An online gadget brand wants a small foldable camera quadcopter for beginners. Buyers fly it at home and in still air outdoors, watch live 720p video on a phone, then put it in a coat pocket. It is a cheap product, so one return costs the profit on several sales. Most returns in this class come from arms broken in a crash or in the parcel, and from flights that end too soon. It must arrive ready to fly, and a flat battery must be changed for a charged one in seconds, without tools. The camera's view must be adjustable before take-off.

The brand already sells the 2.4 GHz hand controller, the phone app, a USB charging cord and clip-on rotor guards. The craft must work with all four. Processes and suppliers are open.

| Need | Target or limit |
|---|---|
| Volume | 100,000 a year |
| Mass, ready to fly | 85 g at most |
| Folded, rotors included | 95 x 125 x 50 mm at most |
| Hover time, video on | 6 minutes |
| Power in hover, video on | 15 W |
| Camera view | level to at least 40° down |
| Control and video reach, outdoors | 40 m |
| Blocked rotor | power cut within 0.5 s |
| Drop on a wooden floor, any attitude | 1 m, flies afterwards |
| Battery transport | UN 38.3 |
| Charging cord | 3.7 V; keyed two-pole plug, 1.0 mm pins at 2.0 mm pitch |
| Rotor guard | clips on a lug 4 mm wide that reaches 8.7 mm from the rotor's axis, with a step 2.8 mm wide and 2.2 mm higher |

**Design reasoning**

**Six minutes from a pocket-sized craft**

Folded size and hover time pull against each other, so I start there. A rigid craft inside 95 x 125 mm, with its rotors side by side in pairs, has room for 47 mm each at most. Ideal hover power goes with one over the diameter, so against 68 mm rotors it needs 68/47 = 1.45 times the power in the air. That breaks the 15 W limit. The arms must fold.

I take 68 mm rotors. The front axes stand 104 mm apart, the rear ones 100 mm, with 116 mm between the pairs. The blades turn 33 mm above the ground, over the stub wings, and their discs end about 8 mm short of the part of the hump that rises above them.

Stacking the folded pods is one way to pack them, but each pod is 26 mm tall, and two already pass the 50 mm limit. Instead all four fold at one level into a narrow waist, 31 mm wide. The front arms are 32 mm long and swing back 130°. The rear arms are 28.5 mm long and swing forward 140°. The front rotors then lie 37 mm from the centre line and the rear ones 26.5 mm, with about 4.5 mm between neighbouring pods and lugs. The rear pair has to fold first, because its pods would strike the lugs of front arms that are already folded. The user turns the blades lengthwise. Width is 2 x (37 + 5.4) = 85 mm, length about 113 mm and height about 43 mm.

**Rotor, motor and cell**

I carry 70 g as the design mass. Each rotor lifts 17.5 g in hover, for which I estimate 1.0 N mm at 17,400 rpm, or 1.8 W at the shaft. Brushless motors would last longer, but they need four speed controllers, which a cheap product can't carry. Gearing would put small open teeth where every crash lands. So each rotor sits directly on a coreless brushed motor, 8 x 20 mm, which needs little more than a transistor and a diode.

The motor gives 1.3 N mm continuously. Torque falls roughly with the square of the can's diameter, so a 7 mm can of the same length would give 1.3 x (7/8)² = 1.0 N mm and hover at its limit. Hover takes 1.35 A of the permitted 1.8 A and heats the winding with 1.35² x 0.7 = 1.3 W. The pods therefore have windows at the side and an opening in the roof. Full throttle takes about 2.2 A, which the motor bears only in bursts.

Four motors use 4 x (1.8 + 1.3) = 12.4 W. Video takes about 1.1 W, and with switching and wiring losses I reach 15 W. Six minutes is 1.5 Wh. A 3.7 V, 0.5 Ah pouch cell holds 1.85 Wh. Full throttle draws some 9 A, and the cell's 25 C rating allows 12.5 A.

**Arms that give way**

A stiff locked arm would carry flight loads easily, but it would take the whole blow of a crash. Mine are held by a detent. A finger of the lower shell drops into one of two grooves in the arm's hinge drum, open or folded, and the ends of the shell's wall are the stops. The finger is 7 mm wide, about 1.2 mm thick and 8.7 mm long to the middle of its nose. In ABS that is a spring of about 10 N/mm, so 0.3 mm of preload presses with 3 N and takes up the hinge's play. I expect an arm to let go at about 55 N mm, which is 1.7 N at a front rotor. Thrust acts along the hinge and can't fold the arm, and the motor's reaction is below 2 N mm. The detent yields only toward the fold. A blow inward from the side, from above or from below goes into the stops, drum and post, whose strength has to be worked out before release.

The drum turns on a post of the lower shell and a boss of the upper shell, with one screw through both. Each arm is a channel closed from below by a cover. The motor's two leads run inside it, pass round a sleeve in the drum and leave through its roof. A slack bow takes up the fold, and a fork on the shell grips the leads before their plug.

The motor is pressed up into the pod against its roof, so thrust pushes it home. A soft silicone foot sits under each motor. Feet on the belly would stand on a pan 27 mm wide; these stand as far apart as the rotors.

**Body, pack and boards**

A belly hatch would need a door and a catch that a hard landing could open. The pack slides in from the tail instead, between side rails, and its domed end closes the body. A leaf in the floor carries a 45° catch that lets go at about 15 N, so a pull is enough. The pouch has a hard case with 1 mm of room for swelling. Sharp corners inside it could start a crack in a drop, and a pouch damaged through a cracked case can burn in a coat pocket. So its floor, walls and dome meet in radii of at least half the 1 mm wall, 0.5 mm, and the latch's window has the same. Its keyed socket takes the brand's cord, and the same kind of plug hangs under the flight board.

The cell lies behind the middle, so the video board, camera and lamp lie forward. I estimate the centre of mass 3 mm behind the rotors' centre, and the rear pair then carries 61/116 = 53 % of the weight.

The flight board lies over the pack, and the video board on a tray in the hump, above vents in the belly. A shunt in the supply shows a blocked rotor, and the firmware cuts all motors after 0.3 s. The control radio has a quarter-wave wire of about 31 mm and the video a 49 mm dipole. The lamp's plug is of another series than the motors', because a motor socket would feed the lamp without its resistor.

The camera sits in a ball on two trunnions. A servo would add mass and cost for a view that is set once per flight, so rubber rings squeezed in their saddles hold it. A tail on the ball meets a stop when level and another at 45°.

**What 100,000 a year asks of the shapes**

At this volume injection moulding pays for every rigid plastic piece. ABS suits the shells, arms and cases: it is tough, and it glues and welds. The shells part on a flat seam 25 mm above the ground, with 1.1 mm walls. All hinge posts, saddles and fingers draw straight up, and windows under the detent noses are formed from below. Only the eye ornament's seat needs a slide in the upper shell. Propellers are PA6, which fills thin blades and bends where ABS would crack. The light strip is milky PC. All 20 screws are one kind, 1.4 x 5 mm.

Motors, leads, covers and feet make finished arms first. These drop on their posts, followed by the camera, flight board, tray and video board. The upper shell closes it all with eight screws from below. Propellers and pack go on last. To change a worn motor, one pulls off its propeller, opens the shells, unplugs it, lifts the arm off its post and takes off the cover.

**Check against the brief**

- Volume: not shown. Moulding suits it, but cavities, cycle times and assembly hours for 100,000 a year have to be worked out.
- Mass, 85 g: about 77 g by a tally piece by piece, still inside, but 7 g above the design mass. To be weighed.
- Folded size: met, about 85 x 113 x 43 mm.
- Hover time and power: power missed. At 70 g I estimate 6 minutes and 15 W, with no margin on the power. At 77 g the motors alone take 4 x (1.8 x 1.1^1.5 + 1.3 x 1.1²) = 14.6 W and the whole craft about 17 W, and six minutes use 1.7 of the cell's 1.85 Wh. That leaves the time unproven, as the cell yields less than its rating at 17/3.7 = 4.6 A. So every gram above 70 must come off before release. Those 7 g are 23 % of the 31 g in shells, arms and battery case, and it has to be worked out how thin their walls can be and still fill and survive the drop. The model that follows lacks this saving. Time and power are then to be tested.
- Camera view: met, level to 45° down.
- Reach of 40 m: to be tested.
- Blocked rotor: set to 0.3 s; to be tested.
- Drop from 1 m: to be tested, with the pack in and the arms both ways.
- UN 38.3: to be tested.
- Battery change: no tools, a pull of about 15 N; to be tested.
- Guards: met, with a lug 4 mm wide that reaches 8.7 mm, and a step 2.8 mm wide and 2.2 mm higher.
- Cord: pins and pitch as given; the fit of the key is to be tested.
- Hand controller and app: not shown; the brand's protocols have to be obtained and built in, then tried with live 720p video.
- Ready to fly on arrival: assembled so, but the parcel and the cell's charge in transit have to be settled.
- Cost: not costed.

Some weak spots stay open. The detent fingers stay bent at about 0.7 % strain and reach 1.7 % as an arm lets go, so ABS will creep and the click will soften. The force that remains has to be worked out, and the finger widened if it can't take up the play. At 70 g thrust is about 1.75 times the weight on a fresh cell but only 1.45 times at 3.7 V, and at 77 g 1.6 and 1.3 times, so climbs get lazy late in the flight. Brushed motors wear, and the supplier has to state their life in hours. The front leads' slack exceeds what a fold takes by only a few tenths of a millimetre, which calls for a folding test, and a longer bow if they pull taut. In the battery case the weld, the ribs' feet, the socket's notch and, outside, the corner where the domed tail rises from the flat lid stay square, so after the drop test the case has to be opened and searched for cracks there, and any cracked corner reshaped.

design.py (build123d, millimetres) builds the pieces and their assembly, and ends with product, the parts list, where each made piece names the folder of its shop programs. Its other words: bodies: what moves as one, the first standing still; joins: how the copies of a body hold; joints: a tree, each at 0 in the pose drawn; after: joints that move first; holds_by: the pair that keeps a setting, or hand, or load; stops: copies that meet at the end of a range; followers: pushed along until they touch; cables: drawn only; order: each copy with the way it comes from, and how far; show: about six seconds of the product at work; comes_out: pulls right out; limbs: a latch, tab or flap that bends as part of its piece; yearly: how many are made in a year; spec: the ratings, loads, sizes and flows of such a product; drives: what moves each axis; balances: it walks, flies, swims or balances. Part 1 of 2:

FILE: design.py
"""Palm-sized folding camera quadcopter: nose toward -y, its left side toward +x, foot tips on z = 0."""
import math
from bisect import bisect
from functools import cache

from build123d import *


# ---- Mouldings in general
WALL = 1.0
SKIN = 1.1  # wall of the two shells
RIB = 1.0
DRAFT = 0.7  # ribs, bosses and bores
SIDE_DRAFT = 1.0  # outer walls
SHUT_DRAFT = 3  # where the mould's halves shut on each other
LEAD_IN = 0.3  # chamfer on whatever is pushed into something
SIDES = (1, -1)

# ---- Screws, all of one kind
SCREW_D, SCREW_L, SCREW_HEAD_D, SCREW_HEAD_H = 1.4, 5, 2.7, 1.15
PILOT_D, PILOT_DEPTH, CLEAR_D, HEAD_ROOM_D = 1.1, 5.0, 1.7, 3.1

# ---- Skeleton. An arm: motor x and y, length, open angle from +x, signed fold angle, radius of its hinge drum
ARMS = {"Front": (52, -58, 32, -50, 130, 5.0), "Rear": (50, 58, 28.5, 44, -140, 5.5)}
SEAM = 25
ROTOR_Z = 33
BLADE_ANGLES = {("Front", 1): 38, ("Front", -1): 44, ("Rear", 1): 44, ("Rear", -1): 35}

# ---- Skin. OUTLINE is the left half of the plan, from nose to tail
OUTLINE = [(3, -58), (7.5, -57), (10.5, -54.5), (13.5, -51.5), (17, -48), (22, -44), (27.5, -41), (33, -40.5), (37.5, -37), (38, -31),
           (34, -26.5), (28, -23.5), (21, -20.5), (16.5, -15), (15.5, -7), (15.5, 4), (15.5, 14), (16.5, 21), (20, 25), (26, 27.5),
           (32, 30), (37, 34), (37, 40.5), (32.5, 46), (25.5, 47.5), (19.5, 51), (13, 52.5), (5, 53)]
# BACK: y, height of the crown, half width of the hump, height of the wing, reach of the rounded edge
BACK = [(-59, 37.5, 9, 27.5, 1.6), (-54, 37.5, 9.5, 28, 1.7), (-48, 38.5, 11, 28.5, 1.8), (-41, 41.5, 13, 29, 1.6), (-33, 43, 14, 29.5, 1.4),
        (-22, 42.5, 15, 29.5, 1.6), (-10, 41, 15, 27, 2.6), (2, 39, 15, 26, 3), (14, 37.5, 14, 27, 2.6), (25, 35.5, 12, 29.5, 1.6),
        (35, 34.5, 11.5, 30, 1.3), (44, 33.5, 10.5, 29.5, 1.3), (54, 31, 10, 28, 1.3)]
HUMP_FULLNESS = 2.3
SKIRT = SEAM - 2  # the skin runs on below the seam and is trimmed there
BLISTER_AT, BLISTER_D, BLISTER_TOP, BLISTER_TAPER = (18, 47.5), 3.4, 30.4, 14
ARCH_R, ARCH_TOP = 9.5, 27.5
ARCH_BEVEL_Y, ARCH_BEVEL = (-56.4, -59), 2.6  # the arch opens outward by so much over this stretch
EYE_AT, EYE_TILT, EYE_D = (0, -56.7, 33), 12, 5.5
EYE_STEM_D, EYE_STEM_L, EYE_TAPER = 3.7, 1.4, EYE_TILT + 1
STRIP_Y, STRIP_W = (-48.5, -31.5), 4
STRIP_SEAT_Z = (36.2, 41.4)  # height of the glue pads at the two pegs
STRIP_TAB, STRIP_PEG_D = 2.2, 1.2
BUTTON_PLAN = [(0, 17.5), (5.3, 25.5), (3.5, 30), (-3.5, 30), (-5.3, 25.5)]
BUTTON_Y, BUTTON_TOP, BUTTON_SLOPE, BUTTON_CROWN_R = 25, 36.3, 8, 16
BUTTON_FLANGE_Z = 31.8
LEAF_W, LEAF_Y, LEAF_PEG_X, LEAF_PAD_L = 6.6, 8, 1.8, 3.4  # the button hangs on a leaf from two pegs at this y
RUNNER_X, RUNNER_Y, RUNNER_FLAT, RUNNER_RISE = 5.5, (35.2, 39.6), 0.8, 1.3  # ramps that press the entering pack down on its latch
GAP = 0.2  # running clearance between mouldings

# ---- Lower shell
FLOOR, BELLY = 14.6, 12.6
TUB_STEP, TUB_DRAFT, BILGE_R, CHIN = 0.3, 2.5, 1.5, 2.5
PAN_W, PAN_Y, PAN_CORNERS, PAN_R = 27, (-51.5, 50), (7, 2.5), 2
SHELL_SCREWS = [(16, -40), (17.5, 44)]  # besides the four in the hinges
BUMP_Z = 11.8
POST_D, BOSS_D, SOCKET_H = 5.4, 3.2, 1  # a boss of the upper shell stands in a socket in each post
HINGE_FOOT, HINGE_SOCKET_PLAY = 20.6, 0.3  # height of the socket's floor, and its play on the diameter
BOSS_FOOT, SOCKET_PLAY = 22.2, 0.5  # the same at the other screws, which locate nothing
SEAT_D = 7  # collar that the drum stands on
FINGER_W, FINGER_T, FINGER_TOP, FINGER_GAP = 7, 1.1, 25.2, 0.35
NOSE_H, NOSE_R, NOSE_LEAD, DETENT_DEPTH = 1.7, 0.9, 0.6, 0.4
NOSE_Z = FINGER_TOP - NOSE_H
DETENT_PRELOAD = 0.3  # the nose is moulded so far past its groove's bottom, and the drum bends it back
JOURNAL_SHIFT = 0.08  # the nose takes up the play and holds the drum against one side of its post
LEAD_FORKS, LEAD_Z = {"Front": (19.5, -31, -35), "Rear": (19, 35, 20)}, 27.2  # x, y and angle
LEAD_BOWS = {"Front": (26, -35.5, 195), "Rear": (23.5, 42.5, 180)}  # x, y and heading of the slack that a fold takes up
FORK_SLOT = 1.4  # pinches two leads side by side
VENT_Y, VENT_PITCH, VENT_SIZE = (-33.5, -20.5), 3, (1.3, 7)  # two rows under the video board
GUIDE_Y, GUIDE_PLAY, GUIDE_TOP = (3, 14), 0.3, 16.5  # ribs and side rails of the battery bay
REST_Y = 20  # from here to the rear screws the rails rise to carry the flight board beside its switch
LATCH_W, LATCH_TIP_W, LATCH_T, LATCH_SLOT = 15, 9, 2, 1.5
LATCH_ROOT, LATCH_TIP = 33, 46.6
CATCH_Y, CATCH_W, CATCH_H, CATCH_PLAY = 43.8, 6, 0.7, 0.1  # y of the foot of its 45 degree ramp
PACK_STOP_TOP = 18

# ---- Arms and pods
ARM_W, ARM_BOTTOM, ARM_TOP, ARM_EDGE_R = 7, 16.8, 24.8, 1.9
ARM_SPLIT, CHANNEL_W = 17.8, 4.9  # seam between arm and cover, and the channel above it
POD_D, POD_NECK_D, POD_TOP, POD_SHOULDER = 10.8, 10, 28, 22
POD_VENT = (7.6, 2.6)
FLARE_L, FLARE_W = 13, 9.7  # the arm widens into its pod
LUG_W, LUG_REACH, LUG_TOP, PEG_W, PEG_REACH, PEG_TOP = 4, 8.7, 20, 2.8, 8, 22.2
CUP_BILGE, CUP_BOTTOM = 7.5, 2
DUCT_W, DUCT_REACH = 4.6, 6.9
WINDOW_W, WINDOW_Z = 4.2, (8, 15.8)
SLOT_X, SLOT_ANGLE, SLOT_Z = -2.1, 138, (6, 12.5)  # one edge square to the arm, the other radial
COVER_SCREW_BACK, COVER_KEY_TOP = 11.5, 19.2
JOURNAL_PLAY = 0.2
SPIGOT_TOP = HINGE_FOOT + SOCKET_H + 0.1  # the cover's spigot sheathes the whole post
SLEEVE_D, SLEEVE_END = 5.3, SPIGOT_TOP + 0.1  # and a sleeve in the drum the boss; the leads lie outside both
CHIMNEY_X, CHIMNEY_W = (-3.95, -2.55), 3.4  # the leads' way out through the drum's roof, which passes their plug
FOOT_D, FOOT_NECK_D, FOOT_BARB_D, FOOT_BARB_L = 2.0, 1.2, 1.8, 1.1
FOOT_TAIL_D, FOOT_TAIL_L = 1.1, 2.5  # the tail by which the barb is pulled in; it stays, clear of the motor

# ---- Coreless motor 8 x 20, and propeller. BLADE: radius, chord, pitch angle, thickness
MOTOR_D, MOTOR_L, MOTOR_NOSE_D, SHAFT_D, SHAFT_OUT = 8, 20, 3, 1.0, 5
MOTOR_Z = POD_TOP - WALL
MOTOR_PLAY, MOTOR_CRUSH = 0.1, 0.1  # on the diameter: clear of the bore, and as tight in its sharp ribs as the can bears
MOTOR_SEAT, CRUSH_RIBS = 2.8, 4
CUP_RIBS = (50, 105)  # angles to each side
SHAFT_CRUSH, SHAFT_RELIEF = 0.15, 0.15  # on the diameter: tight on three flats, clear between them
BLADE = [(1.5, 4.2, 26, 1.0), (5, 5.6, 23, 0.9), (11, 6.6, 18.5, 0.75), (18, 6.4, 14.5, 0.65), (24, 5.3, 12, 0.6), (30, 3.6, 10, 0.55), (34, 2.2, 9, 0.4)]
# AEROFOIL: place along the chord from the trailing edge (-1) to the round nose (1), and the share of the thickness there
AEROFOIL = [(-1, 0), (-0.75, 0.85), (-0.35, 1), (0.2, 1), (0.7, 0.96), (0.93, 0.62)]
BLADE_EDGE, BLADE_CAMBER, BLADE_RISE = 0.22, 0.05, 0.7  # edge and outer blade are as thin as nylon fills
HUB_D, HUB_BAND, HUB_TOP, HUB_NECK_D, HUB_FOOT = 5.6, 1.1, 2.9, 3.4, -4.4

# ---- Camera
CAMERA_AT, CAMERA_TILT, CAMERA_RANGE = (0, -50, 19.4), 12, (0, 45)
BALL_R, BEZEL_D, SNOUT, GLASS_D, GLASS_T = 6.8, 11, 7, 8.4, 0.5
GLASS_Z = SNOUT - GLASS_T - 0.4
KNURL_COUNT, KNURL_H = 18, 0.3
MODULE_W, MODULE_BACK, MODULE_FRONT, BARREL_D, BARREL_END = 8, -1.4, 1.1, 7, 5.9
TRUNNION_D, TRUNNION_END, RING_X, RING_BORE, RING_CORD, RING_SLOT = 2.6, 9.3, 7.7, 2.5, 1, 4.2
TAIL_X, TAIL_W, TAIL_T, TAIL_L = 4.5, 1.2, 3, 9.6
RIBBON_W = 6.6  # 21 ways at 0.3 mm

# ---- Battery pack
PACK_W, PACK_Y, PACK_CORNERS = 23, (-8, 54.5), (1.5, 5)
CASE_R, CASE_CORNER = WALL / 2, 1.75  # least radius inside the case, against cracks; its room's front corners, measured at the outside
RAIL_X, RAIL_H = 9.6, 0.15
CELL_SIZE, CELL_Y, CELL_BOARD = (20, 41.5, 8), 0, 1.5  # pouch cell 802040 with its board
CELL_SWELL = 1  # free room over the cell
PACK_Z = BELLY + WALL + RAIL_H
PACK_SPLIT = PACK_Z + WALL + CELL_SIZE[2] + CELL_SWELL
PACK_TOP, PACK_NOSE = PACK_SPLIT + WALL, (1, 0.5)  # length and height of the lid's lead-in
RIDGE_W, RIDGE_H = 0.5, 0.3  # energy director for the ultrasonic weld
TAIL_Y, TAIL_CORNER, TAIL_DOME = 40.2, 4, (45.5, 17.5, 34.7)  # dome: y of its middle, radius, top
GRIP_Y, GRIP_PITCH, GRIP_COUNT, GRIP_L = 42.3, 1.6, 4, 11
PLUG_SIZE, PLUG_PITCH, PLUG_PIN, PLUG_PIN_L = (6, 5, 4), 2.0, 1.0, 3.5  # two-pole battery connector, 2.0 mm pitch
PLUG_FLANGE_W, PLUG_FLANGE_T = 7.6, 0.9
PLUG_L, PLUG_TAILS = 7.5, 5  # the half on the flight board: its length, and how far behind its face the tails stand
KEY_W, KEY_Z, KEY_L = 2, (1.2, 1.9), 4  # its polarity tongue, which is longer than the pins
PLUG_Y, PLUG_Z = PACK_Y[0] - GAP, PACK_SPLIT - PLUG_SIZE[2] / 2

# ---- Boards and tray
FLIGHT_T, VIDEO_T, BOARD_HOLE_D = 1.0, 0.8, 1.6
FLIGHT_Z = 25.6
FLIGHT_TOP = FLIGHT_Z + FLIGHT_T
HOLD_Y = -3  # the upper shell's ribs reach past the board here and keep the pack down
FLIGHT_PLAN = [(17.5, -26), (17.5, -20.5), (13, -14.5), (13, -11), (11.5, -9), (11.5, HOLD_Y - 1.5), (9.7, HOLD_Y - 1.5), (9.7, HOLD_Y + 1.5),
               (11.5, HOLD_Y + 1.5), (11.5, REST_Y - 2.5), (13, REST_Y - 1), (13, 24), (16, 27), (16, 37.5), (7, 37.5), (7, 34.5)]
FLIGHT_HOLES = [(9, -13.5), (13.5, 29.5)]
# Keyed sockets of 1.2 mm pitch, plugged from above (Molex Pico-EZmate): x, y and the heading in which the leads leave
MOTOR_SOCKETS, LINK_OUTLET = {"Front": (14.4, -22.8, -90), "Rear": (12.6, 34.4, 0)}, (1.4, -7.6, 90)
SOCKET_PITCH, SOCKET_MOUTH, SOCKET_DEPTH, SOCKET_WIRE_Z = 1.2, 2.5, 4.3, FLIGHT_TOP + 0.9
# The lamp's keyed socket is of another series, plugged from the front (JST SUR), so that its plug and a motor's can't be swapped
LAMP_SOCKET, LAMP_PITCH, LAMP_MOUTH, LAMP_DEPTH = (-4.9, -23.7, -90), 0.8, 1.3, 2.4
BATTERY_PADS, BATTERY_HOLE_D = [(side * PLUG_PITCH / 2, PLUG_Y - PLUG_TAILS) for side in SIDES], 1.2  # plus, minus
AERIAL_PAD, AERIAL_H, AERIAL_L, AERIAL_D = (-9, 21), 4.2, 27, 0.8  # a quarter wave at 2.4 GHz
BAROMETER_AT, BAROMETER_PAD, PAD_CORNER = (6.3, 2), (5, 5, 4), 1
SWITCH_W, SWITCH_H, SWITCH_BODY_H, SWITCH_PLUNGER_D, SWITCH_SPAN, SWITCH_TRAVEL = 6, 4.3, 3.5, 3.5, 9, 0.25
TRAY_Z, TRAY_T = 30.4, 1.2
TRAY_TOP = TRAY_Z + TRAY_T
TRAY_PLAN = [(5.8, -47.5), (5.8, -41), (12, -38.5), (12, -10.5)]
TRAY_LEGS = [(9, -35.5), FLIGHT_HOLES[0]]
LEG_D = 5.1
STOP_W, STOP_Y = 1.4, (-46.5, -42)  # the lowered camera's stop: its front, and the knee from which it runs to a leg
STOP_LAP, STOP_CLEAR = 1.6, 0.4  # its slope reaches so far below and above the corner of the camera's tail
TRAY_WINDOW = (-35, -15.5), 12.4  # lets air to the video board's underside, and a gripper to the lamp's plug
VIDEO_Z = TRAY_TOP + 1
VIDEO_TOP = VIDEO_Z + VIDEO_T
VIDEO_PLAN = [(11, -39), (11, -13), (8, -6)]
VIDEO_HOLES = [(8.6, -21)]
VIDEO_BOSS_END = VIDEO_TOP - SCREW_L - 0.3
VIDEO_RESTS = [(4, -37), (-4, -37), (0, -13)]
RIBBON_SLOT_Y, RIBBON_SOCKET_Y = -40.8, -38.4
LINK_SOCKET, COAX_SOCKET = (0, -6.6), (-8, -35)
COAX_Z, COAX_PLUG_L = VIDEO_TOP + 1.8, 3.5  # the lead leaves its U.FL plug forward, where the hump has room for both
LAMP_Y = -44.7
DIPOLE_AT, DIPOLE_D, DIPOLE_L, DIPOLE_SADDLES = (-10.5, -27, 17.4), 3, 24, (-17, -1.5)  # the sleeve: one half of the dipole
RADIATOR_D, RADIATOR_L, RADIATOR_SADDLE = 0.8, 25, 17  # the insulated core beyond it: the other half
WIRE_D, BATTERY_WIRE_D, LAMP_WIRE_D = 0.8, 1.4, 0.4  # the SUR plug takes AWG 32


# ================================================================ helpers
def mix(a, b, share):
    return tuple(u + (v - u) * share for u, v in zip(a, b))


def both_sides(points):
    return [(side * x, y) for x, y in points for side in SIDES]


def whole_plan(half):
    return [*half, *((-x, y) for x, y in half[::-1])]


def polar(radius, angle, z=0):
    return Vector(radius * math.cos(math.radians(angle)), radius * math.sin(math.radians(angle)), z)


def lean(height, draft=DRAFT):
    return abs(height) * math.tan(math.radians(draft))


def peg(x, y, root, tip, d, draft=DRAFT):
    """A drafted round from height root to height tip, d across at its tip."""
    return Solid.make_cone(d / 2 + lean(tip - root, draft), d / 2, abs(tip - root), Plane((x, y, root), z_dir=(0, 0, tip - root)))


def spigot(x, y, root, tip, d, draft=DRAFT):
    """A peg with a lead-in at its tip."""
    solid = peg(x, y, root, tip, d, draft)
    return solid.chamfer(LEAD_IN, None, solid.faces().sort_by(Axis.Z)[0 if tip < root else -1].edges())


def bore(x, y, mouth, end, d, draft=DRAFT):
    """What a drafted hole takes away, d across at its end, with a lead-in at its mouth."""
    lip = mouth + math.copysign(LEAD_IN, end - mouth)
    return peg(x, y, lip, end, d, draft).fuse(peg(x, y, mouth, lip, d + 2 * lean(end - lip, draft), 45))


def tapered(plan, root, tip, draft=DRAFT):
    """A flat sketch raised from height root to height tip, narrowing by the draft."""
    prism = Solid.extrude((Pos(0, 0, root) * plan).faces()[0], (0, 0, tip - root))
    return prism.draft(prism.faces().sort_by(Axis.Z)[1:-1], Plane((0, 0, root), z_dir=(0, 0, tip - root)), draft)


def oblong(xs, ys, corner=0.0):
    """A rectangle that spans xs and ys; a slot, if its corners are half its width."""
    width, length = abs(xs[1] - xs[0]), abs(ys[1] - ys[0])
    with BuildSketch() as plan:
        with Locations((sum(xs) / 2, sum(ys) / 2)):
            if corner > min(width, length) / 2 - 0.01:
                SlotOverall(max(width, length), min(width, length), rotation=90 * (length > width))
            elif corner:
                RectangleRounded(width, length, corner)
            else:
                Rectangle(width, length)
    return plan.sketch


def about(width, middle=0.0):
    return middle - width / 2, middle + width / 2


def rib(xs, ys, root, tip, draft=DRAFT):
    """A drafted block that spans xs and ys at its tip."""
    grow = 2 * lean(tip - root, draft)
    return tapered(oblong(*(about(abs(b - a) + grow, (a + b) / 2) for a, b in (xs, ys))), root, tip, draft)


def block(xs, ys, zs):
    return Solid.make_box(*(abs(b - a) for a, b in (xs, ys, zs)), Plane((min(xs), min(ys), min(zs))))


def sloping(xs, ys, zs):
    """All that lies under a slope which runs from the first y and z to the second, across xs."""
    corners = [*zip(ys, zs), (ys[1], min(zs) - 1), (ys[0], min(zs) - 1)]
    return Solid.extrude(Face(Wire.make_polygon([(xs[0], y, z) for y, z in corners])), (xs[1] - xs[0], 0, 0))


def rounded_plan(width, ys, corners, inset=0.0):
    """A rectangle about x = 0 with one corner radius in front and another behind."""
    with BuildSketch() as plan:
        with Locations((0, sum(ys) / 2)):
            Rectangle(width - 2 * inset, ys[1] - ys[0] - 2 * inset)
        for end, radius in zip((0, -1), corners):
            fillet(plan.vertices().group_by(Axis.Y)[end], max(radius - inset, 0.4))
    return plan.sketch


def hinge_of(end, side):
    """The hinge's place, with +x along the open arm."""
    x, y, length, angle = ARMS[end][:4]
    at = Vector(x, y) - polar(length, angle)
    return Location((side * at.X, at.Y, 0), (0, 0, angle if side > 0 else 180 - angle))


def fold_of(end, side):
    return side * ARMS[end][4]


def finger_of(end, side):
    """The detent finger's place: +x points from the hinge to it, midway in the sector that the arm never sweeps."""
    return hinge_of(end, side) * Rot(0, 0, 180 + fold_of(end, side) / 2)


def fork_of(end, side):
    """Where a motor's leads are gripped; +x points along them, toward the hinge."""
    x, y, angle = LEAD_FORKS[end]
    return Location((side * x, y, LEAD_Z), (0, 0, angle if side > 0 else 180 - angle))


def socket_of(socket, side=1, mouth=SOCKET_MOUTH):
    """The mouth of a socket on the flight board; +x points along the leads that leave it."""
    x, y, heading = socket
    return Location((side * x, y, SOCKET_WIRE_Z), (0, 0, heading if side > 0 else 180 - heading)) * Pos(mouth, 0, 0)


def motor_of(end, side):
    return hinge_of(end, side) * Pos(ARMS[end][2], 0, 0)


CORNERS = [(end, side) for end in ARMS for side in SIDES]
POSTS = [*((*tuple((finger_of(*corner) * Pos(JOURNAL_SHIFT, 0, 0)).position)[:2], HINGE_FOOT, HINGE_SOCKET_PLAY) for corner in CORNERS),
         *((x, y, BOSS_FOOT, SOCKET_PLAY) for x, y in both_sides(SHELL_SCREWS))]
CAMERA = Location(CAMERA_AT, (90 + CAMERA_TILT, 0, 0))
EYE = Location(EYE_AT, (90 - EYE_TILT, 0, 0))


# ================================================================ the skin
def faired(rows, times=4):
    """A smooth curve through the hull of the rows, by cutting its corners."""
    for _ in range(times):
        inner = [p for a, b, c in zip(rows, rows[1:], rows[2:]) for p in (mix(a, b, 0.5), mix(b, mix(a, c, 0.5), 0.25))]
        rows = [rows[0], *inner, mix(rows[-2], rows[-1], 0.5), rows[-1]]
    return rows


@cache
def rim():
    """Points along the left half of the outline, each with its inward direction."""
    line = faired(whole_plan(OUTLINE)[-3:] + OUTLINE + whole_plan(OUTLINE)[len(OUTLINE):][:3])
    line = line[39:-39]
    return [(b, Vector(a[1] - c[1], c[0] - a[0]).normalized()) for a, b, c in zip(line, line[1:], line[2:])]


BACK_LINE = faired(BACK)


def skin_height(x, y):
    """The hump flows into the wings, and both roll off toward the outline."""
    k = bisect(BACK_LINE, (y,))
    before, after = BACK_LINE[k - 1], BACK_LINE[k]
    _, crown, hump, wing, edge = mix(before, after, (y - before[0]) / (after[0] - before[0]))
    near, inward = min(rim(), key=lambda spot: math.dist(spot[0], (x, y)))
    inside = max((x - near[0]) * inward.X + (y - near[1]) * inward.Y, 0)
    roof = wing + (crown - wing) * math.exp(-((x / hump) ** HUMP_FULLNESS))
    return SKIRT + (roof - SKIRT) * math.sqrt(math.tanh(inside / edge))


def skin_stations():
    return [(Vector(spot), inward) for spot, inward in rim()[10:-9:6]]


@cache
def skin_sections(steps=20):
    """Sections from rim to rim over the back; they fan out into the wings and lie down flat at nose and tail."""
    stations = skin_stations()
    ease = [1 - math.exp(-((min(k, len(stations) - 1 - k) / 6) ** 2)) for k in range(len(stations))]
    knees = [spot + inward * min(4, spot.X**2 / 80) * e**2 for (spot, inward), e in zip(stations, ease)]
    ridge = [knee.Y for knee in knees]
    for _ in range(60):
        evened = [b + ((a + c) / 2 - b) * 0.6 * min(knee.X / 20, 1) ** 2 for a, b, c, knee in zip(ridge, ridge[1:], ridge[2:], knees[1:])]
        ridge = [ridge[0], *evened, ridge[-1]]
    sections = []
    for (spot, _), knee, y, e in zip(stations, knees, ridge, ease):
        y += (rim()[-1 if y > 0 else 0][0][1] - y) * (1 - e)
        quarter, half = math.pi / 2 if e else 1.2, []
        for step in range(steps + 1):
            f = math.sin(quarter * step / steps) / math.sin(quarter)
            at = spot.X * f, y + (knee.Y - y) * f**2 + (spot.Y - knee.Y) * f ** (2 + spot.X / 5)
            half.append(Vector(*at, skin_height(*at) if e and step < steps else SKIRT))
        sections.append([Vector(-p.X, p.Y, p.Z) for p in half[:0:-1]] + half)
    return sections


@cache
def dome(wall=0.0):
    """The solid under the skin, or under a surface that lies a wall inside it."""
    net, stations = skin_sections(), skin_stations()

    def inward(i, j):
        if i in (0, len(net) - 1):
            return Vector(0, -1 if i else 1)
        if j in (0, len(net[0]) - 1):
            return Vector(stations[i][1].X * (1 if j else -1), stations[i][1].Y)
        return (net[i + 1][j] - net[i - 1][j]).cross(net[i][j + 1] - net[i][j - 1]).normalized()

    points = [[p + inward(i, j) * wall for j, p in enumerate(row)] for i, row in enumerate(net)]
    top = Face.make_surface_from_array_of_points(points, tol=0.01, min_deg=3, max_deg=3)
    return Solid(Shell([top, Face(top.outer_wire())]))


def waterline(z, inset):
    """The lower shell's outline at height z; its chin recedes under the camera."""
    half = []
    for (x, y), inward in rim()[4::8]:
        chin = CHIN * (SEAM - z) / (SEAM - FLOOR) * math.sin(min(max((-y - 42) / 14, 0), 1) * math.pi / 2) ** 2
        step = inset + TUB_STEP + (SEAM - z) * math.tan(math.radians(TUB_DRAFT))
        half.append((x + inward.X * step, y + inward.Y * step + chin))
    points = [Vector(x, y, z) for x, y in whole_plan(half)]
    return Wire([Edge.make_spline(points, periodic=True, parameters=list(range(len(points) + 1)))])


@cache
def hull(wall=0.0):
    """The lower shell's outside with its belly pan, or the room a wall inside it, which is open above."""
    floor, radius = FLOOR + min(wall, WALL), max(BILGE_R - wall, 0.5)
    turns = [math.radians(a) for a in (0, 20, 40, 60, 80)]
    rise = radius * math.sin(turns[-1])
    bilge = [waterline(floor + rise - radius * math.sin(t), wall + radius * (1 - math.cos(t))) for t in turns]
    pan = tapered(rounded_plan(PAN_W + 0.4, PAN_Y, PAN_CORNERS, min(wall, WALL)), BELLY + 5, BELLY + min(wall, WALL), TUB_DRAFT)
    with BuildPart() as tub:
        add(Solid.make_loft([waterline(SEAM + 3 * bool(wall), wall), bilge[0]], ruled=True))
        add(Solid.make_loft(bilge))
        add(pan.fillet(PAN_R - min(wall, WALL), pan.faces().sort_by(Axis.Z)[0].edges()))
    return tub.part


# ================================================================ upper shell
STRIP_PEGS = (STRIP_Y[0] - STRIP_TAB, STRIP_Y[1] + STRIP_TAB)


def strip_seat():
    """The sloping plane on which the light strip's tabs are glued."""
    ends = [Vector(0, y, z) for y, z in zip(STRIP_PEGS, STRIP_SEAT_Z)]
    return Plane(ends[0], x_dir=(1, 0, 0), z_dir=Vector(1, 0, 0).cross(ends[1] - ends[0]))


def strip_plan(width):
    return oblong(about(width), about(STRIP_Y[1] - STRIP_Y[0] - STRIP_W + width, sum(STRIP_Y) / 2), width / 2)


def button_plan(grow=0.0):
    with BuildSketch() as plan:
        Polygon(*BUTTON_PLAN, align=None)
        if grow:
            offset(amount=grow, kind=Kind.INTERSECTION)
        fillet(plan.vertices(), max(1 + grow, 0.4))
    return plan.sketch


@cache
def upper_form():
    with BuildPart() as form:
        add(dome())
        for x, y in both_sides([BLISTER_AT]):
            blister = peg(x, y, SEAM + 1.5, BLISTER_TOP, BLISTER_D, BLISTER_TAPER)
            add(blister.fillet(1.7, blister.faces().sort_by(Axis.Z)[-1].edges()))
    return form.part


@cache
def upper_openings():
    """Bevelled camera arch, slot for the light strip, hole for the button, notch for the battery's tail, and the blisters' hollows."""
    with BuildPart() as openings:
        with BuildSketch(Plane.XZ.offset(-CAMERA_AT[1])):
            with Locations((0, ARCH_TOP - ARCH_R)):
                Circle(ARCH_R)
        extrude(amount=12)
        inner, outer = ARCH_BEVEL_Y
        add(Solid.make_cone(ARCH_R - 0.1, ARCH_R + ARCH_BEVEL, inner - outer, Plane((0, inner, ARCH_TOP - ARCH_R), x_dir=(0, 0, -1), z_dir=(0, -1, 0))))
        add(tapered(strip_plan(STRIP_W + 0.3), 36, 45))
        add(tapered(button_plan(GAP + 0.1), 32, 39))
        add(tapered(rounded_plan(PACK_W + 0.7, (TAIL_Y - 0.35, 62), (TAIL_CORNER + 0.35, 1)), SKIRT - 1, 37))
        for x, y in both_sides([BLISTER_AT]):
            add(peg(x, y, SEAM + 1.5, BLISTER_TOP - SKIN, BLISTER_D - 2 * SKIN, BLISTER_TAPER))
    return openings.part


@cache
def upper_fittings():
    """Bosses and ribs that hang from the roof."""
    roof, pack_top, leaf_top = 44, PACK_TOP + GAP, BUTTON_FLANGE_Z + WALL
    with BuildPart() as pads:
        for y in STRIP_PEGS:
            add(peg(0, y, roof, 34, 3.6))
        split(bisect_by=strip_seat(), keep=Keep.TOP)
        for y, z in zip(STRIP_PEGS, STRIP_SEAT_Z):
            add(peg(0, y, z + 0.5, z - 1.5, STRIP_PEG_D))
    with BuildPart() as fittings:
        for x, y, foot, _ in POSTS:
            add(spigot(x, y, 34, foot, BOSS_D, 0.6))
        for corner in CORNERS:  # thrust rib over each drum
            add(hinge_of(*corner) * rib((1, ARMS[corner[0]][5] - 0.8), about(RIB), 32, SEAM))
        add(rib((-RUNNER_X, RUNNER_X), about(RIB, sum(RUNNER_Y) / 2), roof, pack_top + RUNNER_RISE + 0.5))
        for side in SIDES:
            ramp = sloping((-20, 20), (RUNNER_Y[0] + RUNNER_FLAT, RUNNER_Y[1] + 0.1), (pack_top, pack_top + RUNNER_RISE))
            add(rib(about(RIB, side * RUNNER_X), RUNNER_Y, roof, pack_top) - ramp)
            ramp = sloping((-20, 20), (HOLD_Y - 0.2, HOLD_Y + RIB), (pack_top, pack_top + 0.8))
            add(rib((side * 10.2, side * 13.4), about(RIB, HOLD_Y), roof, pack_top) - ramp)
            add(rib(about(STRIP_PEG_D + 0.1, side * LEAF_PEG_X), about(LEAF_PAD_L, LEAF_Y), roof, leaf_top))
            add(spigot(side * LEAF_PEG_X, LEAF_Y, leaf_top, BUTTON_FLANGE_Z - 0.5, STRIP_PEG_D))
            add(rib(about(RIB, side * RING_X), about(2.8, CAMERA_AT[1]), roof, CAMERA_AT[2] + RING_SLOT / 2))
        add(pads.part)
        add(dome(SKIN / 2).fuse(block((-40, 40), (-54, 50), (BELLY, SEAM - 0.2))), mode=Mode.INTERSECT)
        for x, y, foot, _ in POSTS:  # cored up to the roof, which would otherwise sink
            end = skin_height(abs(x), y) - SKIN - 0.4
            add(bore(x, y, foot, end, PILOT_D - 2 * lean(end - foot, 0.6), 0.6), mode=Mode.SUBTRACT)
    return fittings.part


def eye_seat():
    """Spot face and hole in the nose; they taper so that a level slide can leave them."""
    return EYE * peg(0, 0, 1.3, 0, EYE_D + 0.2, EYE_TAPER).fuse(peg(0, 0, 0, -EYE_STEM_L - 0.1, EYE_STEM_D + 0.05, EYE_TAPER))


def make_upper_shell():
    with BuildPart() as shell:
        add(upper_form())
        add(block((-50, 50), (-70, 70), (BELLY, SEAM)), mode=Mode.SUBTRACT)
        add(dome(SKIN), mode=Mode.SUBTRACT)
        add(upper_openings(), mode=Mode.SUBTRACT)
        add(upper_fittings())
        add(eye_seat(), mode=Mode.SUBTRACT)
    return shell.part


def strip_holes():
    return [peg(0, y, 34, 43, STRIP_PEG_D + 0.15) for y in STRIP_PEGS]


def make_light_strip():
    def crest(y, lift):
        return y, skin_height(0, y) + lift

    def under_crest(lift):
        ys = (STRIP_Y[0] - 1, sum(STRIP_Y) / 2, STRIP_Y[1] + 1)
        with BuildPart() as under:
            with BuildSketch(Plane.YZ):
                with BuildLine():
                    ThreePointArc(*(crest(y, lift) for y in ys))
                    Polyline(crest(ys[2], lift), (ys[2], 30), (ys[0], 30), crest(ys[0], lift))
                make_face()
            extrude(amount=STRIP_W, both=True)
        return under.part

    with BuildPart() as lens:
        add(tapered(strip_plan(STRIP_W + 0.1), 34, 45))
        add(under_crest(0.1), mode=Mode.INTERSECT)
        split(bisect_by=strip_seat(), keep=Keep.TOP)
    with BuildPart() as strip:
        add(tapered(oblong(about(STRIP_W + 0.1), (STRIP_PEGS[0] - 1.7, STRIP_PEGS[1] + 1.7), 1.3), 34, 45))  # bar with two tabs
        split(bisect_by=strip_seat(), keep=Keep.BOTTOM)
        split(bisect_by=strip_seat().offset(-WALL), keep=Keep.TOP)
        add(lens.part)
        add(tapered(strip_plan(1.9), 34, 45) & under_crest(-SKIN), mode=Mode.SUBTRACT)
        add(strip_holes(), mode=Mode.SUBTRACT)
    return strip.part


def make_eye():
    """A ring round a domed pupil."""
    r = EYE_D / 2
    with BuildPart() as eye:
        with BuildSketch(Plane.XZ):
            with BuildLine():
                Polyline((0, 0), (0.8, -0.3), (0.85, -EYE_STEM_L), (EYE_STEM_D / 2, -EYE_STEM_L), (EYE_STEM_D / 2 + lean(EYE_STEM_L, EYE_TAPER), 0),
                         (r, 0), (r, 0.6))
                RadiusArc((r, 0.6), (r - 0.4, 1), -0.4)
                Polyline((r - 0.4, 1), (r - 0.8, 1), (r - 1.1, 0.7), (1.2, 0.7))
                RadiusArc((1.2, 0.7), (0, 1.2), -1.69)
                Line((0, 1.2), (0, 0))
            make_face()
        revolve(axis=Axis.Z)
    return eye.part


def leaf_holes():
    return [peg(side * LEAF_PEG_X, LEAF_Y, BUTTON_FLANGE_Z, BUTTON_FLANGE_Z + WALL, STRIP_PEG_D + 0.15) for side in SIDES]


def make_power_button():
    def crown(drop):
        at = Pos(0, BUTTON_Y, BUTTON_TOP - drop) * Rot(-BUTTON_SLOPE, 0, 0) * Pos(0, 0, -BUTTON_CROWN_R) * Rot(90, 0, -90)
        return at * Solid.make_cylinder(BUTTON_CROWN_R, 30, Plane.XY.offset(-15))

    with BuildPart() as button:
        add(tapered(button_plan(), BUTTON_FLANGE_Z, 39) & crown(0))
        add(tapered(button_plan(0.8), BUTTON_FLANGE_Z, BUTTON_FLANGE_Z + WALL))  # flange, leaf and stem
        add(tapered(oblong(about(LEAF_W), (LEAF_Y - LEAF_PAD_L / 2, BUTTON_Y), 1), BUTTON_FLANGE_Z, BUTTON_FLANGE_Z + WALL))
        add(leaf_holes(), mode=Mode.SUBTRACT)
        add(tapered(button_plan(-WALL), BUTTON_FLANGE_Z, 38) & crown(WALL), mode=Mode.SUBTRACT)
        add(peg(0, BUTTON_Y, BUTTON_TOP - 0.6, FLIGHT_TOP + SWITCH_H, 1.8))
    return button.part


# ================================================================ lower shell
@cache
def lower_form():
    with BuildPart() as form:
        add(hull())
        for x, y in both_sides(SHELL_SCREWS[:1]):  # the front screws' wells stand out below
            bump = peg(x, y, FLOOR + 0.5, BUMP_Z, POST_D + 0.4, 5)
            add(bump.fillet(0.8, bump.faces().sort_by(Axis.Z)[0].edges()))
        pad = oblong(about(LATCH_W + 8), (LATCH_ROOT - 9, LATCH_TIP + 1), 2.5)  # thickens the latch and its root
        add(tapered(pad, BELLY + 0.1, BELLY + WALL - LATCH_T, 40))
    return form.part


def arm_sweep(end, side):
    """What an arm passes through; the two cut ends of the wall are its stops."""
    fold, reach, top = fold_of(end, side), 13, SEAM + 1
    half, way = ARM_W / 2 + lean(top - ARM_SPLIT), math.copysign(1, fold)
    corners = [polar(-half / math.sin(math.radians(abs(fold) / 2)), fold / 2), Vector(reach, -way * half), polar(1.5 * reach, fold / 2),
               Vector(reach, way * half).rotate(Axis.Z, fold)]
    sector = tapered(Face(Wire.make_polygon(corners)), top, ARM_BOTTOM - GAP)
    return hinge_of(end, side) * sector.fuse(peg(0, 0, top, ARM_BOTTOM - GAP, 2 * (ARMS[end][5] + GAP)))


@cache
def lower_openings():
    """Ways for the four arms, the camera and the battery."""
    with BuildPart() as openings:
        for corner in CORNERS:
            add(arm_sweep(*corner))
        add(peg(0, CAMERA_AT[1], SEAM + 1, FLOOR + 0.7, 2 * (BALL_R + GAP)))
        add(tapered(rounded_plan(BEZEL_D + 1, (-64, CAMERA_AT[1] + 5.2), (1, 4)), SEAM + 1, BELLY - 1))
        add(rib((-PACK_W / 2 - GAP, PACK_W / 2 + GAP), (44, 60), SEAM + 1, PACK_Z))
    return openings.part


def groove_centre(end):
    return ARMS[end][5] - DETENT_DEPTH + NOSE_R


def detent_finger(end):
    face = ARMS[end][5] + FINGER_GAP
    finger = rib((face + 0.1, face + 0.1 + FINGER_T), about(FINGER_W), FLOOR + 0.5, FINGER_TOP, 0.6)
    with BuildPart() as nose:
        with Locations((groove_centre(end) - DETENT_PRELOAD, 0, NOSE_Z + NOSE_H / 2)):
            Cylinder(NOSE_R, NOSE_H)
        chamfer(nose.edges().group_by(Axis.Z)[-1], NOSE_LEAD)
        split(bisect_by=Plane.YZ.offset(face + 0.5), keep=Keep.BOTTOM)
    return finger.fuse(nose.part)


def lead_fork():
    """A rib with a slot that a motor's two leads are pressed into."""
    half, top, bottom = FORK_SLOT / 2, 0.9, -WIRE_D / 2
    with BuildPart() as fork:
        add(rib(about(RIB), about(FORK_SLOT + 2.2), FLOOR + 0.5 - LEAD_Z, top))
        with BuildSketch(Plane.YZ):
            Polygon(*whole_plan([(half, bottom), (half, top - LEAD_IN), (half + LEAD_IN, top)]), align=None)
        extrude(amount=RIB, both=True, mode=Mode.SUBTRACT)
    return fork.part


def tail_reach(tilt):
    """Height of the upper corner of the camera's tail."""
    return CAMERA_AT[2] + TAIL_L * math.sin(math.radians(tilt)) + TAIL_T / 2 * math.cos(math.radians(tilt))


@cache
def lower_fittings():
    """Posts, detent fingers, saddles and ribs that stand on the floor."""
    root, (_, cy, cz) = BELLY + 0.5, CAMERA_AT
    (post_x, post_y), guide = FLIGHT_HOLES[0], PACK_W / 2 + GUIDE_PLAY
    with BuildPart() as fittings:
        for x, y, foot, _ in POSTS:
            add((spigot if foot == HINGE_FOOT else peg)(x, y, root, foot + SOCKET_H, POST_D, 0.6))
        for corner in CORNERS:
            add(hinge_of(*corner) * peg(0, 0, FLOOR + 0.5, ARM_BOTTOM, SEAT_D))
        for x, y in both_sides(FLIGHT_HOLES):
            add(peg(x, y, root, FLIGHT_Z, 3))
        for x, y in both_sides(TRAY_LEGS[:1]):
            add(peg(x, y, root, FLIGHT_TOP, 3))
        for side in SIDES:
            add(rib((side * (BALL_R + 0.4), side * TRUNNION_END), (cy - 6, cy + 3.2), root, cz + 3))  # camera saddle
            add(block(about(1, side * RAIL_X), (PACK_Y[0], PAN_Y[1]), (root, PACK_Z)))  # the pack slides on these
            add(rib((side * guide, side * (guide + RIB)), (GUIDE_Y[0], PACK_Y[1]), root, GUIDE_TOP))  # and between these, from the mouth on
            add(rib((side * (guide + 0.2), side * (guide + 0.2 + RIB)), (REST_Y, FLIGHT_HOLES[1][1]), root, FLIGHT_Z))
            for y in GUIDE_Y:  # stiffens the waist, and locates the upper shell
                add(rib((side * (guide + 0.3), side * 14.5), about(RIB, y), root, SEAM - 0.3))
                add(rib((side * 12.2, side * 13.95), about(RIB, y), SEAM - 0.3, SEAM + 1, 0.6))
            add(rib(about(RIB, side * post_x), (post_y, PACK_Y[0] + lean(PACK_SPLIT - PACK_STOP_TOP)), root, PACK_STOP_TOP))  # stops the pack
        add(rib(about(RIB, TAIL_X), (cy + 7.6, cy + TAIL_L + 0.6), root, cz - TAIL_T / 2))  # stop for the level camera
        for x in DIPOLE_SADDLES:
            add(rib(about(RIB, x), about(5, DIPOLE_AT[1]), root, DIPOLE_AT[2]))
        add(rib(about(RIB, RADIATOR_SADDLE), about(2.6, DIPOLE_AT[1]), root, DIPOLE_AT[2]))
        add(hull(SKIN / 2), mode=Mode.INTERSECT)
        for corner in CORNERS:
            add(finger_of(*corner) * detent_finger(corner[0]))
            add(fork_of(*corner) * lead_fork())
        with BuildSketch(Plane.YZ):  # catch on the battery's latch
            with Locations((CATCH_Y, PACK_Z)):
                end = LATCH_TIP - CATCH_Y - 0.1
                Polygon((0, -0.4), (end, -0.4), (end, -RAIL_H), (CATCH_H + 0.4, CATCH_H), (CATCH_H, CATCH_H), (0, 0), align=None)
        extrude(amount=CATCH_W / 2, both=True)
        for x, y, foot, play in POSTS:
            add(bore(x, y, foot + SOCKET_H, foot, BOSS_D + play, 1), mode=Mode.SUBTRACT)
        for (x, y), top in [*((at, FLIGHT_Z) for at in both_sides(FLIGHT_HOLES)), *((at, FLIGHT_TOP) for at in both_sides(TRAY_LEGS[:1]))]:
            add(peg(x, y, top, top - PILOT_DEPTH, PILOT_D - 0.1, 0.6), mode=Mode.SUBTRACT)
        for side in SIDES:
            for width, outer in ((RING_SLOT, RING_X + 0.6), (TRUNNION_D + 0.2, TRUNNION_END + 0.5)):
                xs = side * (BALL_R - 0.5), side * outer
                add(rib(xs, (cy - width / 2, cy + width / 2), cz + 3.2, cz), mode=Mode.SUBTRACT)
                with Locations((sum(xs) / 2, cy, cz)):
                    Cylinder(width / 2, abs(xs[1] - xs[0]), rotation=(0, 90, 0), mode=Mode.SUBTRACT)
                with BuildSketch(Plane.YZ.offset(min(xs))):  # lead-in
                    with Locations((cy, cz + 3)):
                        Polygon(*whole_plan([(width / 2 - 0.2, -1), (width / 2 + 0.5, 0.1)]), align=None)
                extrude(amount=abs(xs[1] - xs[0]), dir=(1, 0, 0), mode=Mode.SUBTRACT)
        with Locations(DIPOLE_AT):
            Cylinder(DIPOLE_D / 2 + 0.03, DIPOLE_L, rotation=(0, 90, 0), mode=Mode.SUBTRACT)
        with Locations((RADIATOR_SADDLE, *DIPOLE_AT[1:])):
            Cylinder(RADIATOR_D / 2 + 0.03, 2 * RIB, rotation=(0, 90, 0), mode=Mode.SUBTRACT)
    return fittings.part


@cache
def lower_pockets():
    """Screw wells, windows under the detent noses, vents and the notch round the latch: all formed from below."""
    with BuildPart() as pockets:
        for x, y, foot, _ in POSTS:
            add(peg(x, y, BUMP_Z - 0.5, foot - WALL, HEAD_ROOM_D))
            add(peg(x, y, foot - WALL, foot, CLEAR_D + 0.1))
        for end, side in CORNERS:
            face = ARMS[end][5] + FINGER_GAP
            root, tip = FLOOR - 0.2, NOSE_Z
            grow = lean(tip - root, SHUT_DRAFT)
            ends = [Pos(0, 0, root) * oblong((face - 1.1 - grow, face + 0.2), about(2 + 2 * grow)), Pos(0, 0, tip) * oblong((face - 1.1, face + 0.1), about(2))]
            add(finger_of(end, side) * Solid.make_loft([plan.wire() for plan in ends]))
        with BuildSketch(Plane.XY.offset(BELLY - 0.5)):
            with Locations([(0, y) for y in VENT_Y]):
                with GridLocations(VENT_PITCH, 0, 5, 1):
                    SlotOverall(VENT_SIZE[1], VENT_SIZE[0], rotation=90)
        extrude(amount=WALL + 0.5)
        with BuildSketch(Plane.XY.offset(BELLY + WALL - LATCH_T)) as notch:
            add(oblong(about(LATCH_W + 2 * LATCH_SLOT), (LATCH_ROOT, PAN_Y[1] + 1)))
            Polygon(*whole_plan([(LATCH_W / 2, LATCH_ROOT), (LATCH_TIP_W / 2, LATCH_TIP)]), align=None, mode=Mode.SUBTRACT)
            fillet(notch.vertices().group_by(Axis.Y)[0], LATCH_SLOT / 2 - 0.05)
        extrude(amount=LATCH_T + RAIL_H)
    return pockets.part


def make_lower_shell():
    with BuildPart() as shell:
        add(lower_form())
        add(hull(SKIN), mode=Mode.SUBTRACT)
        add(lower_openings(), mode=Mode.SUBTRACT)
        add(lower_fittings())
        add(lower_pockets(), mode=Mode.SUBTRACT)
    return shell.part


# ================================================================ arms: hinge on the origin, motor on +x
def detent_grooves(end):
    """One for the open arm and one for the folded arm, on either side of the craft; they have the nose's radius where it bears."""
    foot = ARM_BOTTOM - 0.2
    spots = [polar(groove_centre(end), 180 + side * ARMS[end][4] / 2) for side in SIDES]
    return [peg(at.X, at.Y, ARM_TOP + 1, foot, 2 * (NOSE_R - lean(NOSE_Z - foot, 0.6)), 0.6) for at in spots]


def arm_plan(end):
    """A parallel beam that flares toward the pod."""
    length, half, wide = ARMS[end][2], ARM_W / 2, FLARE_W / 2
    with BuildSketch() as plan:
        with BuildLine():
            Polyline((0, 0), (0, half), (length - FLARE_L, half))
            TangentArc((length - FLARE_L, half), (length - 1.5, wide), tangent=(1, 0))
            Line((length - 1.5, wide), (length - 1.5, 0))
            mirror(about=Plane.XZ)
        make_face()
    return plan.sketch


def arm_form(end):
    length, drum = ARMS[end][2], ARMS[end][5]
    beam = tapered(arm_plan(end), ARM_SPLIT, ARM_TOP, SIDE_DRAFT)
    lug = tapered(oblong((length, length + LUG_REACH), about(LUG_W), 0.8), ARM_SPLIT, LUG_TOP, SIDE_DRAFT)
    with BuildPart() as pod:
        with BuildSketch(Plane.XZ):
            with BuildLine():
                shoulder, neck = (POD_D / 2 - 0.08, POD_SHOULDER), (POD_NECK_D / 2 + 0.05, ARM_TOP + 0.4)
                Polyline(neck, (POD_NECK_D / 2, POD_TOP), (0, POD_TOP), (0, ARM_SPLIT), (POD_D / 2, ARM_SPLIT), shoulder)
                Spline(shoulder, neck, tangents=[(-0.02, 1), (-0.02, 1)])
            make_face()
        revolve(axis=Axis.Z)
        fillet(pod.faces().sort_by(Axis.Z)[-1].edges(), 0.7)
    with BuildPart() as form:
        add(beam.fillet(ARM_EDGE_R, beam.edges().group_by(Axis.Z)[-1].filter_by(Axis.Y, reverse=True)))
        add(peg(0, 0, ARM_SPLIT, ARM_TOP, 2 * (drum - lean(ARM_TOP - ARM_SPLIT, 0.6)), 0.6))
        add(Pos(length, 0, 0) * pod.part)
        add(lug)
        add(tapered(oblong((length, length + PEG_REACH), about(PEG_W), PEG_W / 2), ARM_SPLIT, PEG_TOP, SIDE_DRAFT))
        add(bore(0, 0, ARM_TOP, SLEEVE_END, BOSS_D + 2 * lean(SLEEVE_END - HINGE_FOOT, 0.6) + JOURNAL_PLAY, 0.6), mode=Mode.SUBTRACT)
        for groove in detent_grooves(end):
            add(groove, mode=Mode.SUBTRACT)
    return form.part


def crush_rib():
    """Its sharp crest runs straight up over the origin, from a lead-in at the bore's mouth."""
    with BuildPart() as crush:
        for z, crest in ((MOTOR_Z, 0), (ARM_SPLIT + 1.6, 0), (ARM_SPLIT + 0.6, 0.25)):
            with BuildSketch(Plane.XY.offset(z)):
                Polygon((crest, 0), (crest + 0.5, -0.4), (crest + 0.5, 0.4), align=None)
        loft(ruled=True)
    return crush.part

def arm_hollow(end):
    """Wire channel, inside of the drum round its sleeve, motor bore and the openings in the roof."""
    length, drum, roof = ARMS[end][2], ARMS[end][5], ARM_TOP - WALL
    screw_x = length - COVER_SCREW_BACK
    with BuildPart() as hollow:
        add(tapered(oblong((0, length), about(CHANNEL_W)), ARM_SPLIT, roof, SIDE_DRAFT))
        fillet(hollow.edges().filter_by(Axis.X).group_by(Axis.Z)[-1], ARM_EDGE_R - WALL)
        add(peg(length, 0, roof, ARM_SPLIT, MOTOR_D + MOTOR_PLAY + 2 * WALL), mode=Mode.SUBTRACT)
        add(spigot(screw_x, 0, roof, COVER_KEY_TOP, 2.9), mode=Mode.SUBTRACT)
        add(peg(screw_x, 0, COVER_KEY_TOP, roof + 0.05, PILOT_D - 0.1, 0.6))
        add(peg(0, 0, ARM_SPLIT, roof, 2 * (drum - WALL - lean(roof - ARM_SPLIT, 0.6)), 0.6))
        add(peg(0, 0, roof, SLEEVE_END, SLEEVE_D), mode=Mode.SUBTRACT)
        add(tapered(oblong(CHIMNEY_X, about(CHIMNEY_W), 0.4), ARM_SPLIT, ARM_TOP, 0.6))
        with BuildSketch(Plane.XZ):  # lead-in, drafted bore and straight seat
            r, mouth, seat = (MOTOR_D + MOTOR_PLAY) / 2, ARM_SPLIT + 0.4, MOTOR_Z - MOTOR_SEAT
            with Locations((length, 0)):
                Polygon((0, ARM_SPLIT), (r + LEAD_IN, ARM_SPLIT), (r + lean(seat - mouth, 0.6), mouth), (r, seat), (r, MOTOR_Z), (0, MOTOR_Z), align=None)
        revolve(axis=Axis((length, 0, 0), (0, 0, 1)))
        with Locations((length, 0, 0)), PolarLocations((MOTOR_D - MOTOR_CRUSH) / 2, CRUSH_RIBS):
            add(crush_rib(), mode=Mode.SUBTRACT)
        with BuildSketch(Plane.XY.offset(MOTOR_Z)):
            with Locations((length, 0)):
                SlotOverall(*POD_VENT, rotation=45)
                SlotOverall(*POD_VENT, rotation=-45)
                Circle(MOTOR_D / 2 - 1)
        extrude(amount=WALL)
    return hollow.part


def make_arm(end):
    with BuildPart() as arm:
        add(arm_form(end))
        add(arm_hollow(end), mode=Mode.SUBTRACT)
    return arm.part


def make_front_arm():
    return make_arm("Front")


def make_rear_arm():
    return make_arm("Rear")


def cup(wall):
    """The pod's lower half with its wire duct, or the room inside it; the motor's axis is on the origin."""
    top, bottom, radius = ARM_BOTTOM + wall, CUP_BOTTOM + wall, POD_D / 2 - wall
    flat, waist = 1.6 - 0.25 * wall, radius - 0.2
    with BuildPart() as solid:
        with BuildSketch(Plane.XZ):
            with BuildLine():
                Polyline((flat, bottom), (0, bottom), (0, top), (radius, top), (waist, CUP_BILGE))
                Bezier((waist, CUP_BILGE), (waist - 0.06, bottom + 2.7 - 0.6 * wall), (3.6 - 0.8 * wall, bottom + 0.3), (flat, bottom))
            make_face()
        revolve(axis=Axis.Z)
        rows = [(top, DUCT_REACH + 1.2, DUCT_W), (ARM_BOTTOM - 1 + 0.4 * wall, DUCT_REACH, DUCT_W - 0.1), (5.6 + 0.2 * wall, DUCT_REACH - 0.2, DUCT_W - 0.4),
                (bottom + 0.6 + 0.2 * wall, 3.2 + 0.3 * wall, DUCT_W - 1.2)]
        slots = [Pos(0, 0, z) * oblong((wall - reach, 1), about(width - 2 * wall), width / 2) for z, reach, width in rows]
        loft(slots, ruled=True)
    return solid.part


def cover_form(end):
    length, drum = ARMS[end][2], ARMS[end][5]
    with BuildPart() as form:
        with BuildSketch(Plane.XY.offset(ARM_BOTTOM)):
            Circle(drum)
            add(arm_plan(end))
            with Locations((length, 0)):
                Circle(POD_D / 2)
                RectangleRounded(LUG_REACH, LUG_W, 0.8, align=(Align.MIN, Align.CENTER))
        extrude(amount=ARM_SPLIT - ARM_BOTTOM)
        add(Pos(length, 0, 0) * cup(0))
        for groove in detent_grooves(end):
            add(groove, mode=Mode.SUBTRACT)
    return form.part


def cover_windows(end):
    """The wide window outboard and the two slots inboard; a slide forms each."""
    inner, outer = polar(3.3, SLOT_ANGLE), polar(POD_D / 2 + 0.3, SLOT_ANGLE)
    plan = [(SLOT_X, inner.Y), (inner.X, inner.Y), (outer.X, outer.Y), (outer.X, 40), (SLOT_X, 40)]
    slot = Solid.extrude(Face(Wire.make_polygon([(x, y, SLOT_Z[0]) for x, y in plan])), (0, 0, SLOT_Z[1] - SLOT_Z[0]))
    return [Pos(ARMS[end][2], 0, 0) * window for window in (block((2.8, 40), about(WINDOW_W), WINDOW_Z), slot, slot.mirror(Plane.XZ))]


def cover_room(end):
    """Inside of the cup, which the motor's can locates. Four ribs step in under the can."""
    with BuildPart() as room:
        add(cup(WALL))
        for angle in (side * angle for angle in CUP_RIBS for side in SIDES):
            add(Rot(0, 0, angle) * rib((MOTOR_D / 2 - 1, 6), about(RIB), CUP_BOTTOM, MOTOR_Z - MOTOR_L - GAP), mode=Mode.SUBTRACT)
    return Pos(ARMS[end][2], 0, 0) * room.part


def cover_pockets(end):
    """Hinge bore, screw well and the hole for the foot."""
    length = ARMS[end][2]
    screw_x = length - COVER_SCREW_BACK
    with BuildPart() as pockets:
        add(bore(0, 0, ARM_BOTTOM, SPIGOT_TOP, POST_D + JOURNAL_PLAY, 0.6))
        add(peg(screw_x, 0, ARM_BOTTOM, COVER_KEY_TOP - WALL, HEAD_ROOM_D - 0.1))
        add(peg(screw_x, 0, COVER_KEY_TOP - WALL, COVER_KEY_TOP, CLEAR_D))
        add(peg(length, 0, CUP_BOTTOM, CUP_BOTTOM + WALL, FOOT_NECK_D + 0.02))
    return pockets.part


def cover_fittings(end):
    """Spigot in the drum and key in the channel."""
    screw_x, half = ARMS[end][2] - COVER_SCREW_BACK, CHANNEL_W / 2 - 0.1
    return [spigot(0, 0, ARM_SPLIT, SPIGOT_TOP, 2 * (ARMS[end][5] - WALL - 0.08 - lean(SPIGOT_TOP - ARM_SPLIT, 0.6)), 0.6),
            rib((screw_x - 2.5, screw_x + 2.5), (-half, half), ARM_SPLIT, COVER_KEY_TOP)]


def make_arm_cover(end):
    with BuildPart() as cover:
        add(cover_form(end))
        add(cover_fittings(end))
        add(cover_room(end), mode=Mode.SUBTRACT)
        add(cover_pockets(end), mode=Mode.SUBTRACT)
        add(cover_windows(end), mode=Mode.SUBTRACT)
    return cover.part


def make_front_arm_cover():
    return make_arm_cover("Front")


def make_rear_arm_cover():
    return make_arm_cover("Rear")


def make_foot():
    """Its tail is put through the cup from below and pulled, soaped, until the barb is in; the shoulder takes the landing."""
    inside = CUP_BOTTOM + WALL
    tip = inside + FOOT_BARB_L + FOOT_TAIL_L
    with BuildPart() as foot:
        with BuildSketch(Plane.XZ):
            Polygon((0, 0), (0.6, 0), (FOOT_D / 2, CUP_BOTTOM - 0.6), (FOOT_D / 2, CUP_BOTTOM), (FOOT_NECK_D / 2, CUP_BOTTOM), (FOOT_NECK_D / 2, inside),
                    (FOOT_BARB_D / 2, inside), (FOOT_BARB_D / 2, inside + 0.3), (FOOT_TAIL_D / 2, inside + FOOT_BARB_L),
                    (FOOT_TAIL_D / 2, tip - LEAD_IN), (0.35, tip), (0, tip), align=None)
        revolve(axis=Axis.Z)
        fillet(foot.faces().sort_by(Axis.Z)[0].edges(), 0.3)
    return foot.part


# ================================================================ rotors
def blade_rise(radius):
    return BLADE_RISE * (radius / BLADE[-1][0]) ** 2


def camber_point(radius, chord, pitch, share, hand):
    """A point of a blade section's mean line, as y and z: share is -1 at the trailing and 1 at the leading edge."""
    along = polar(share * chord / 2, pitch)
    return hand * along.X, along.Y + BLADE_CAMBER * chord * (1 - share**2) + blade_rise(radius)


def make_propeller(hand):
    """Hand 1 turns anticlockwise seen from above, hand -1 clockwise."""
    with BuildPart() as blade:
        for radius, chord, pitch, thickness in BLADE:
            with BuildSketch(Plane.YZ.offset(radius)):
                with BuildLine():
                    line = [(camber_point(radius, chord, pitch, share, hand), max(thickness * full, BLADE_EDGE * (share < 0))) for share, full in AEROFOIL]
                    back, face = ([(y, z + way * t / 2) for (y, z), t in line] for way in SIDES)
                    Spline(*back, camber_point(radius, chord, pitch, 1, hand), *face[::-1])
                    Line(face[0], back[0])
                make_face()
        loft()
    with BuildPart() as propeller:
        with BuildSketch(Plane.XZ):
            with BuildLine():
                r, neck = HUB_D / 2, (HUB_NECK_D / 2 + 0.05, HUB_FOOT + 1.2)
                Polyline((0, HUB_TOP), (0, HUB_FOOT), (HUB_NECK_D / 2, HUB_FOOT), neck)
                Bezier(neck, (r - 1, -HUB_BAND - 1.2), (r, -HUB_BAND - 1), (r, -HUB_BAND))
                Line((r, -HUB_BAND), (r, HUB_BAND))
                Bezier((r, HUB_BAND), (r, HUB_BAND + 1), (1.4, HUB_TOP), (0, HUB_TOP))
            make_face()
        revolve(axis=Axis.Z)
        with PolarLocations(0, 2):
            add(blade.part)
        with BuildSketch(Plane.XY.offset(HUB_FOOT)):  # bore with three flats and a lead-in; its floor sets the height
            Circle((SHAFT_D + SHAFT_RELIEF) / 2)
            RegularPolygon((SHAFT_D - SHAFT_CRUSH) / 2, 3, major_radius=False, mode=Mode.INTERSECT)
        extrude(amount=MOTOR_Z + SHAFT_OUT - ROTOR_Z - HUB_FOOT, mode=Mode.SUBTRACT)
        with Locations((0, 0, HUB_FOOT)):
            Cone(SHAFT_D / 2 + 0.25, 0.25, 0.5, align=(Align.CENTER, Align.CENTER, Align.MIN), mode=Mode.SUBTRACT)
    return propeller.part


def make_propeller_ccw():
    return make_propeller(1)


def make_propeller_cw():
    return make_propeller(-1)


def make_motor_can():
    with BuildPart() as can:
        with Locations((0, 0, -MOTOR_L / 2)):
            Cylinder(MOTOR_D / 2, MOTOR_L)
        fillet(can.edges().group_by(Axis.Z)[-1], 0.4)
        with Locations((0, 0, 0.2)):
            Cylinder(MOTOR_NOSE_D / 2, 0.6)
        with Locations((0, 0, -MOTOR_L)):
            Cylinder(MOTOR_D / 2 - 0.5, 0.8, mode=Mode.SUBTRACT)
        with Locations((0, 0, 0.5)):
            Hole(SHAFT_D / 2 + 0.03, MOTOR_L - 1.5)
    return can.part


def make_motor_shaft():
    with BuildPart() as shaft:
        with Locations((0, 0, SHAFT_OUT)):
            Cylinder(SHAFT_D / 2, SHAFT_OUT + MOTOR_L - 3, align=(Align.CENTER, Align.CENTER, Align.MAX))
        chamfer(shaft.edges().group_by(Axis.Z)[-1], 0.1)
    return shaft.part
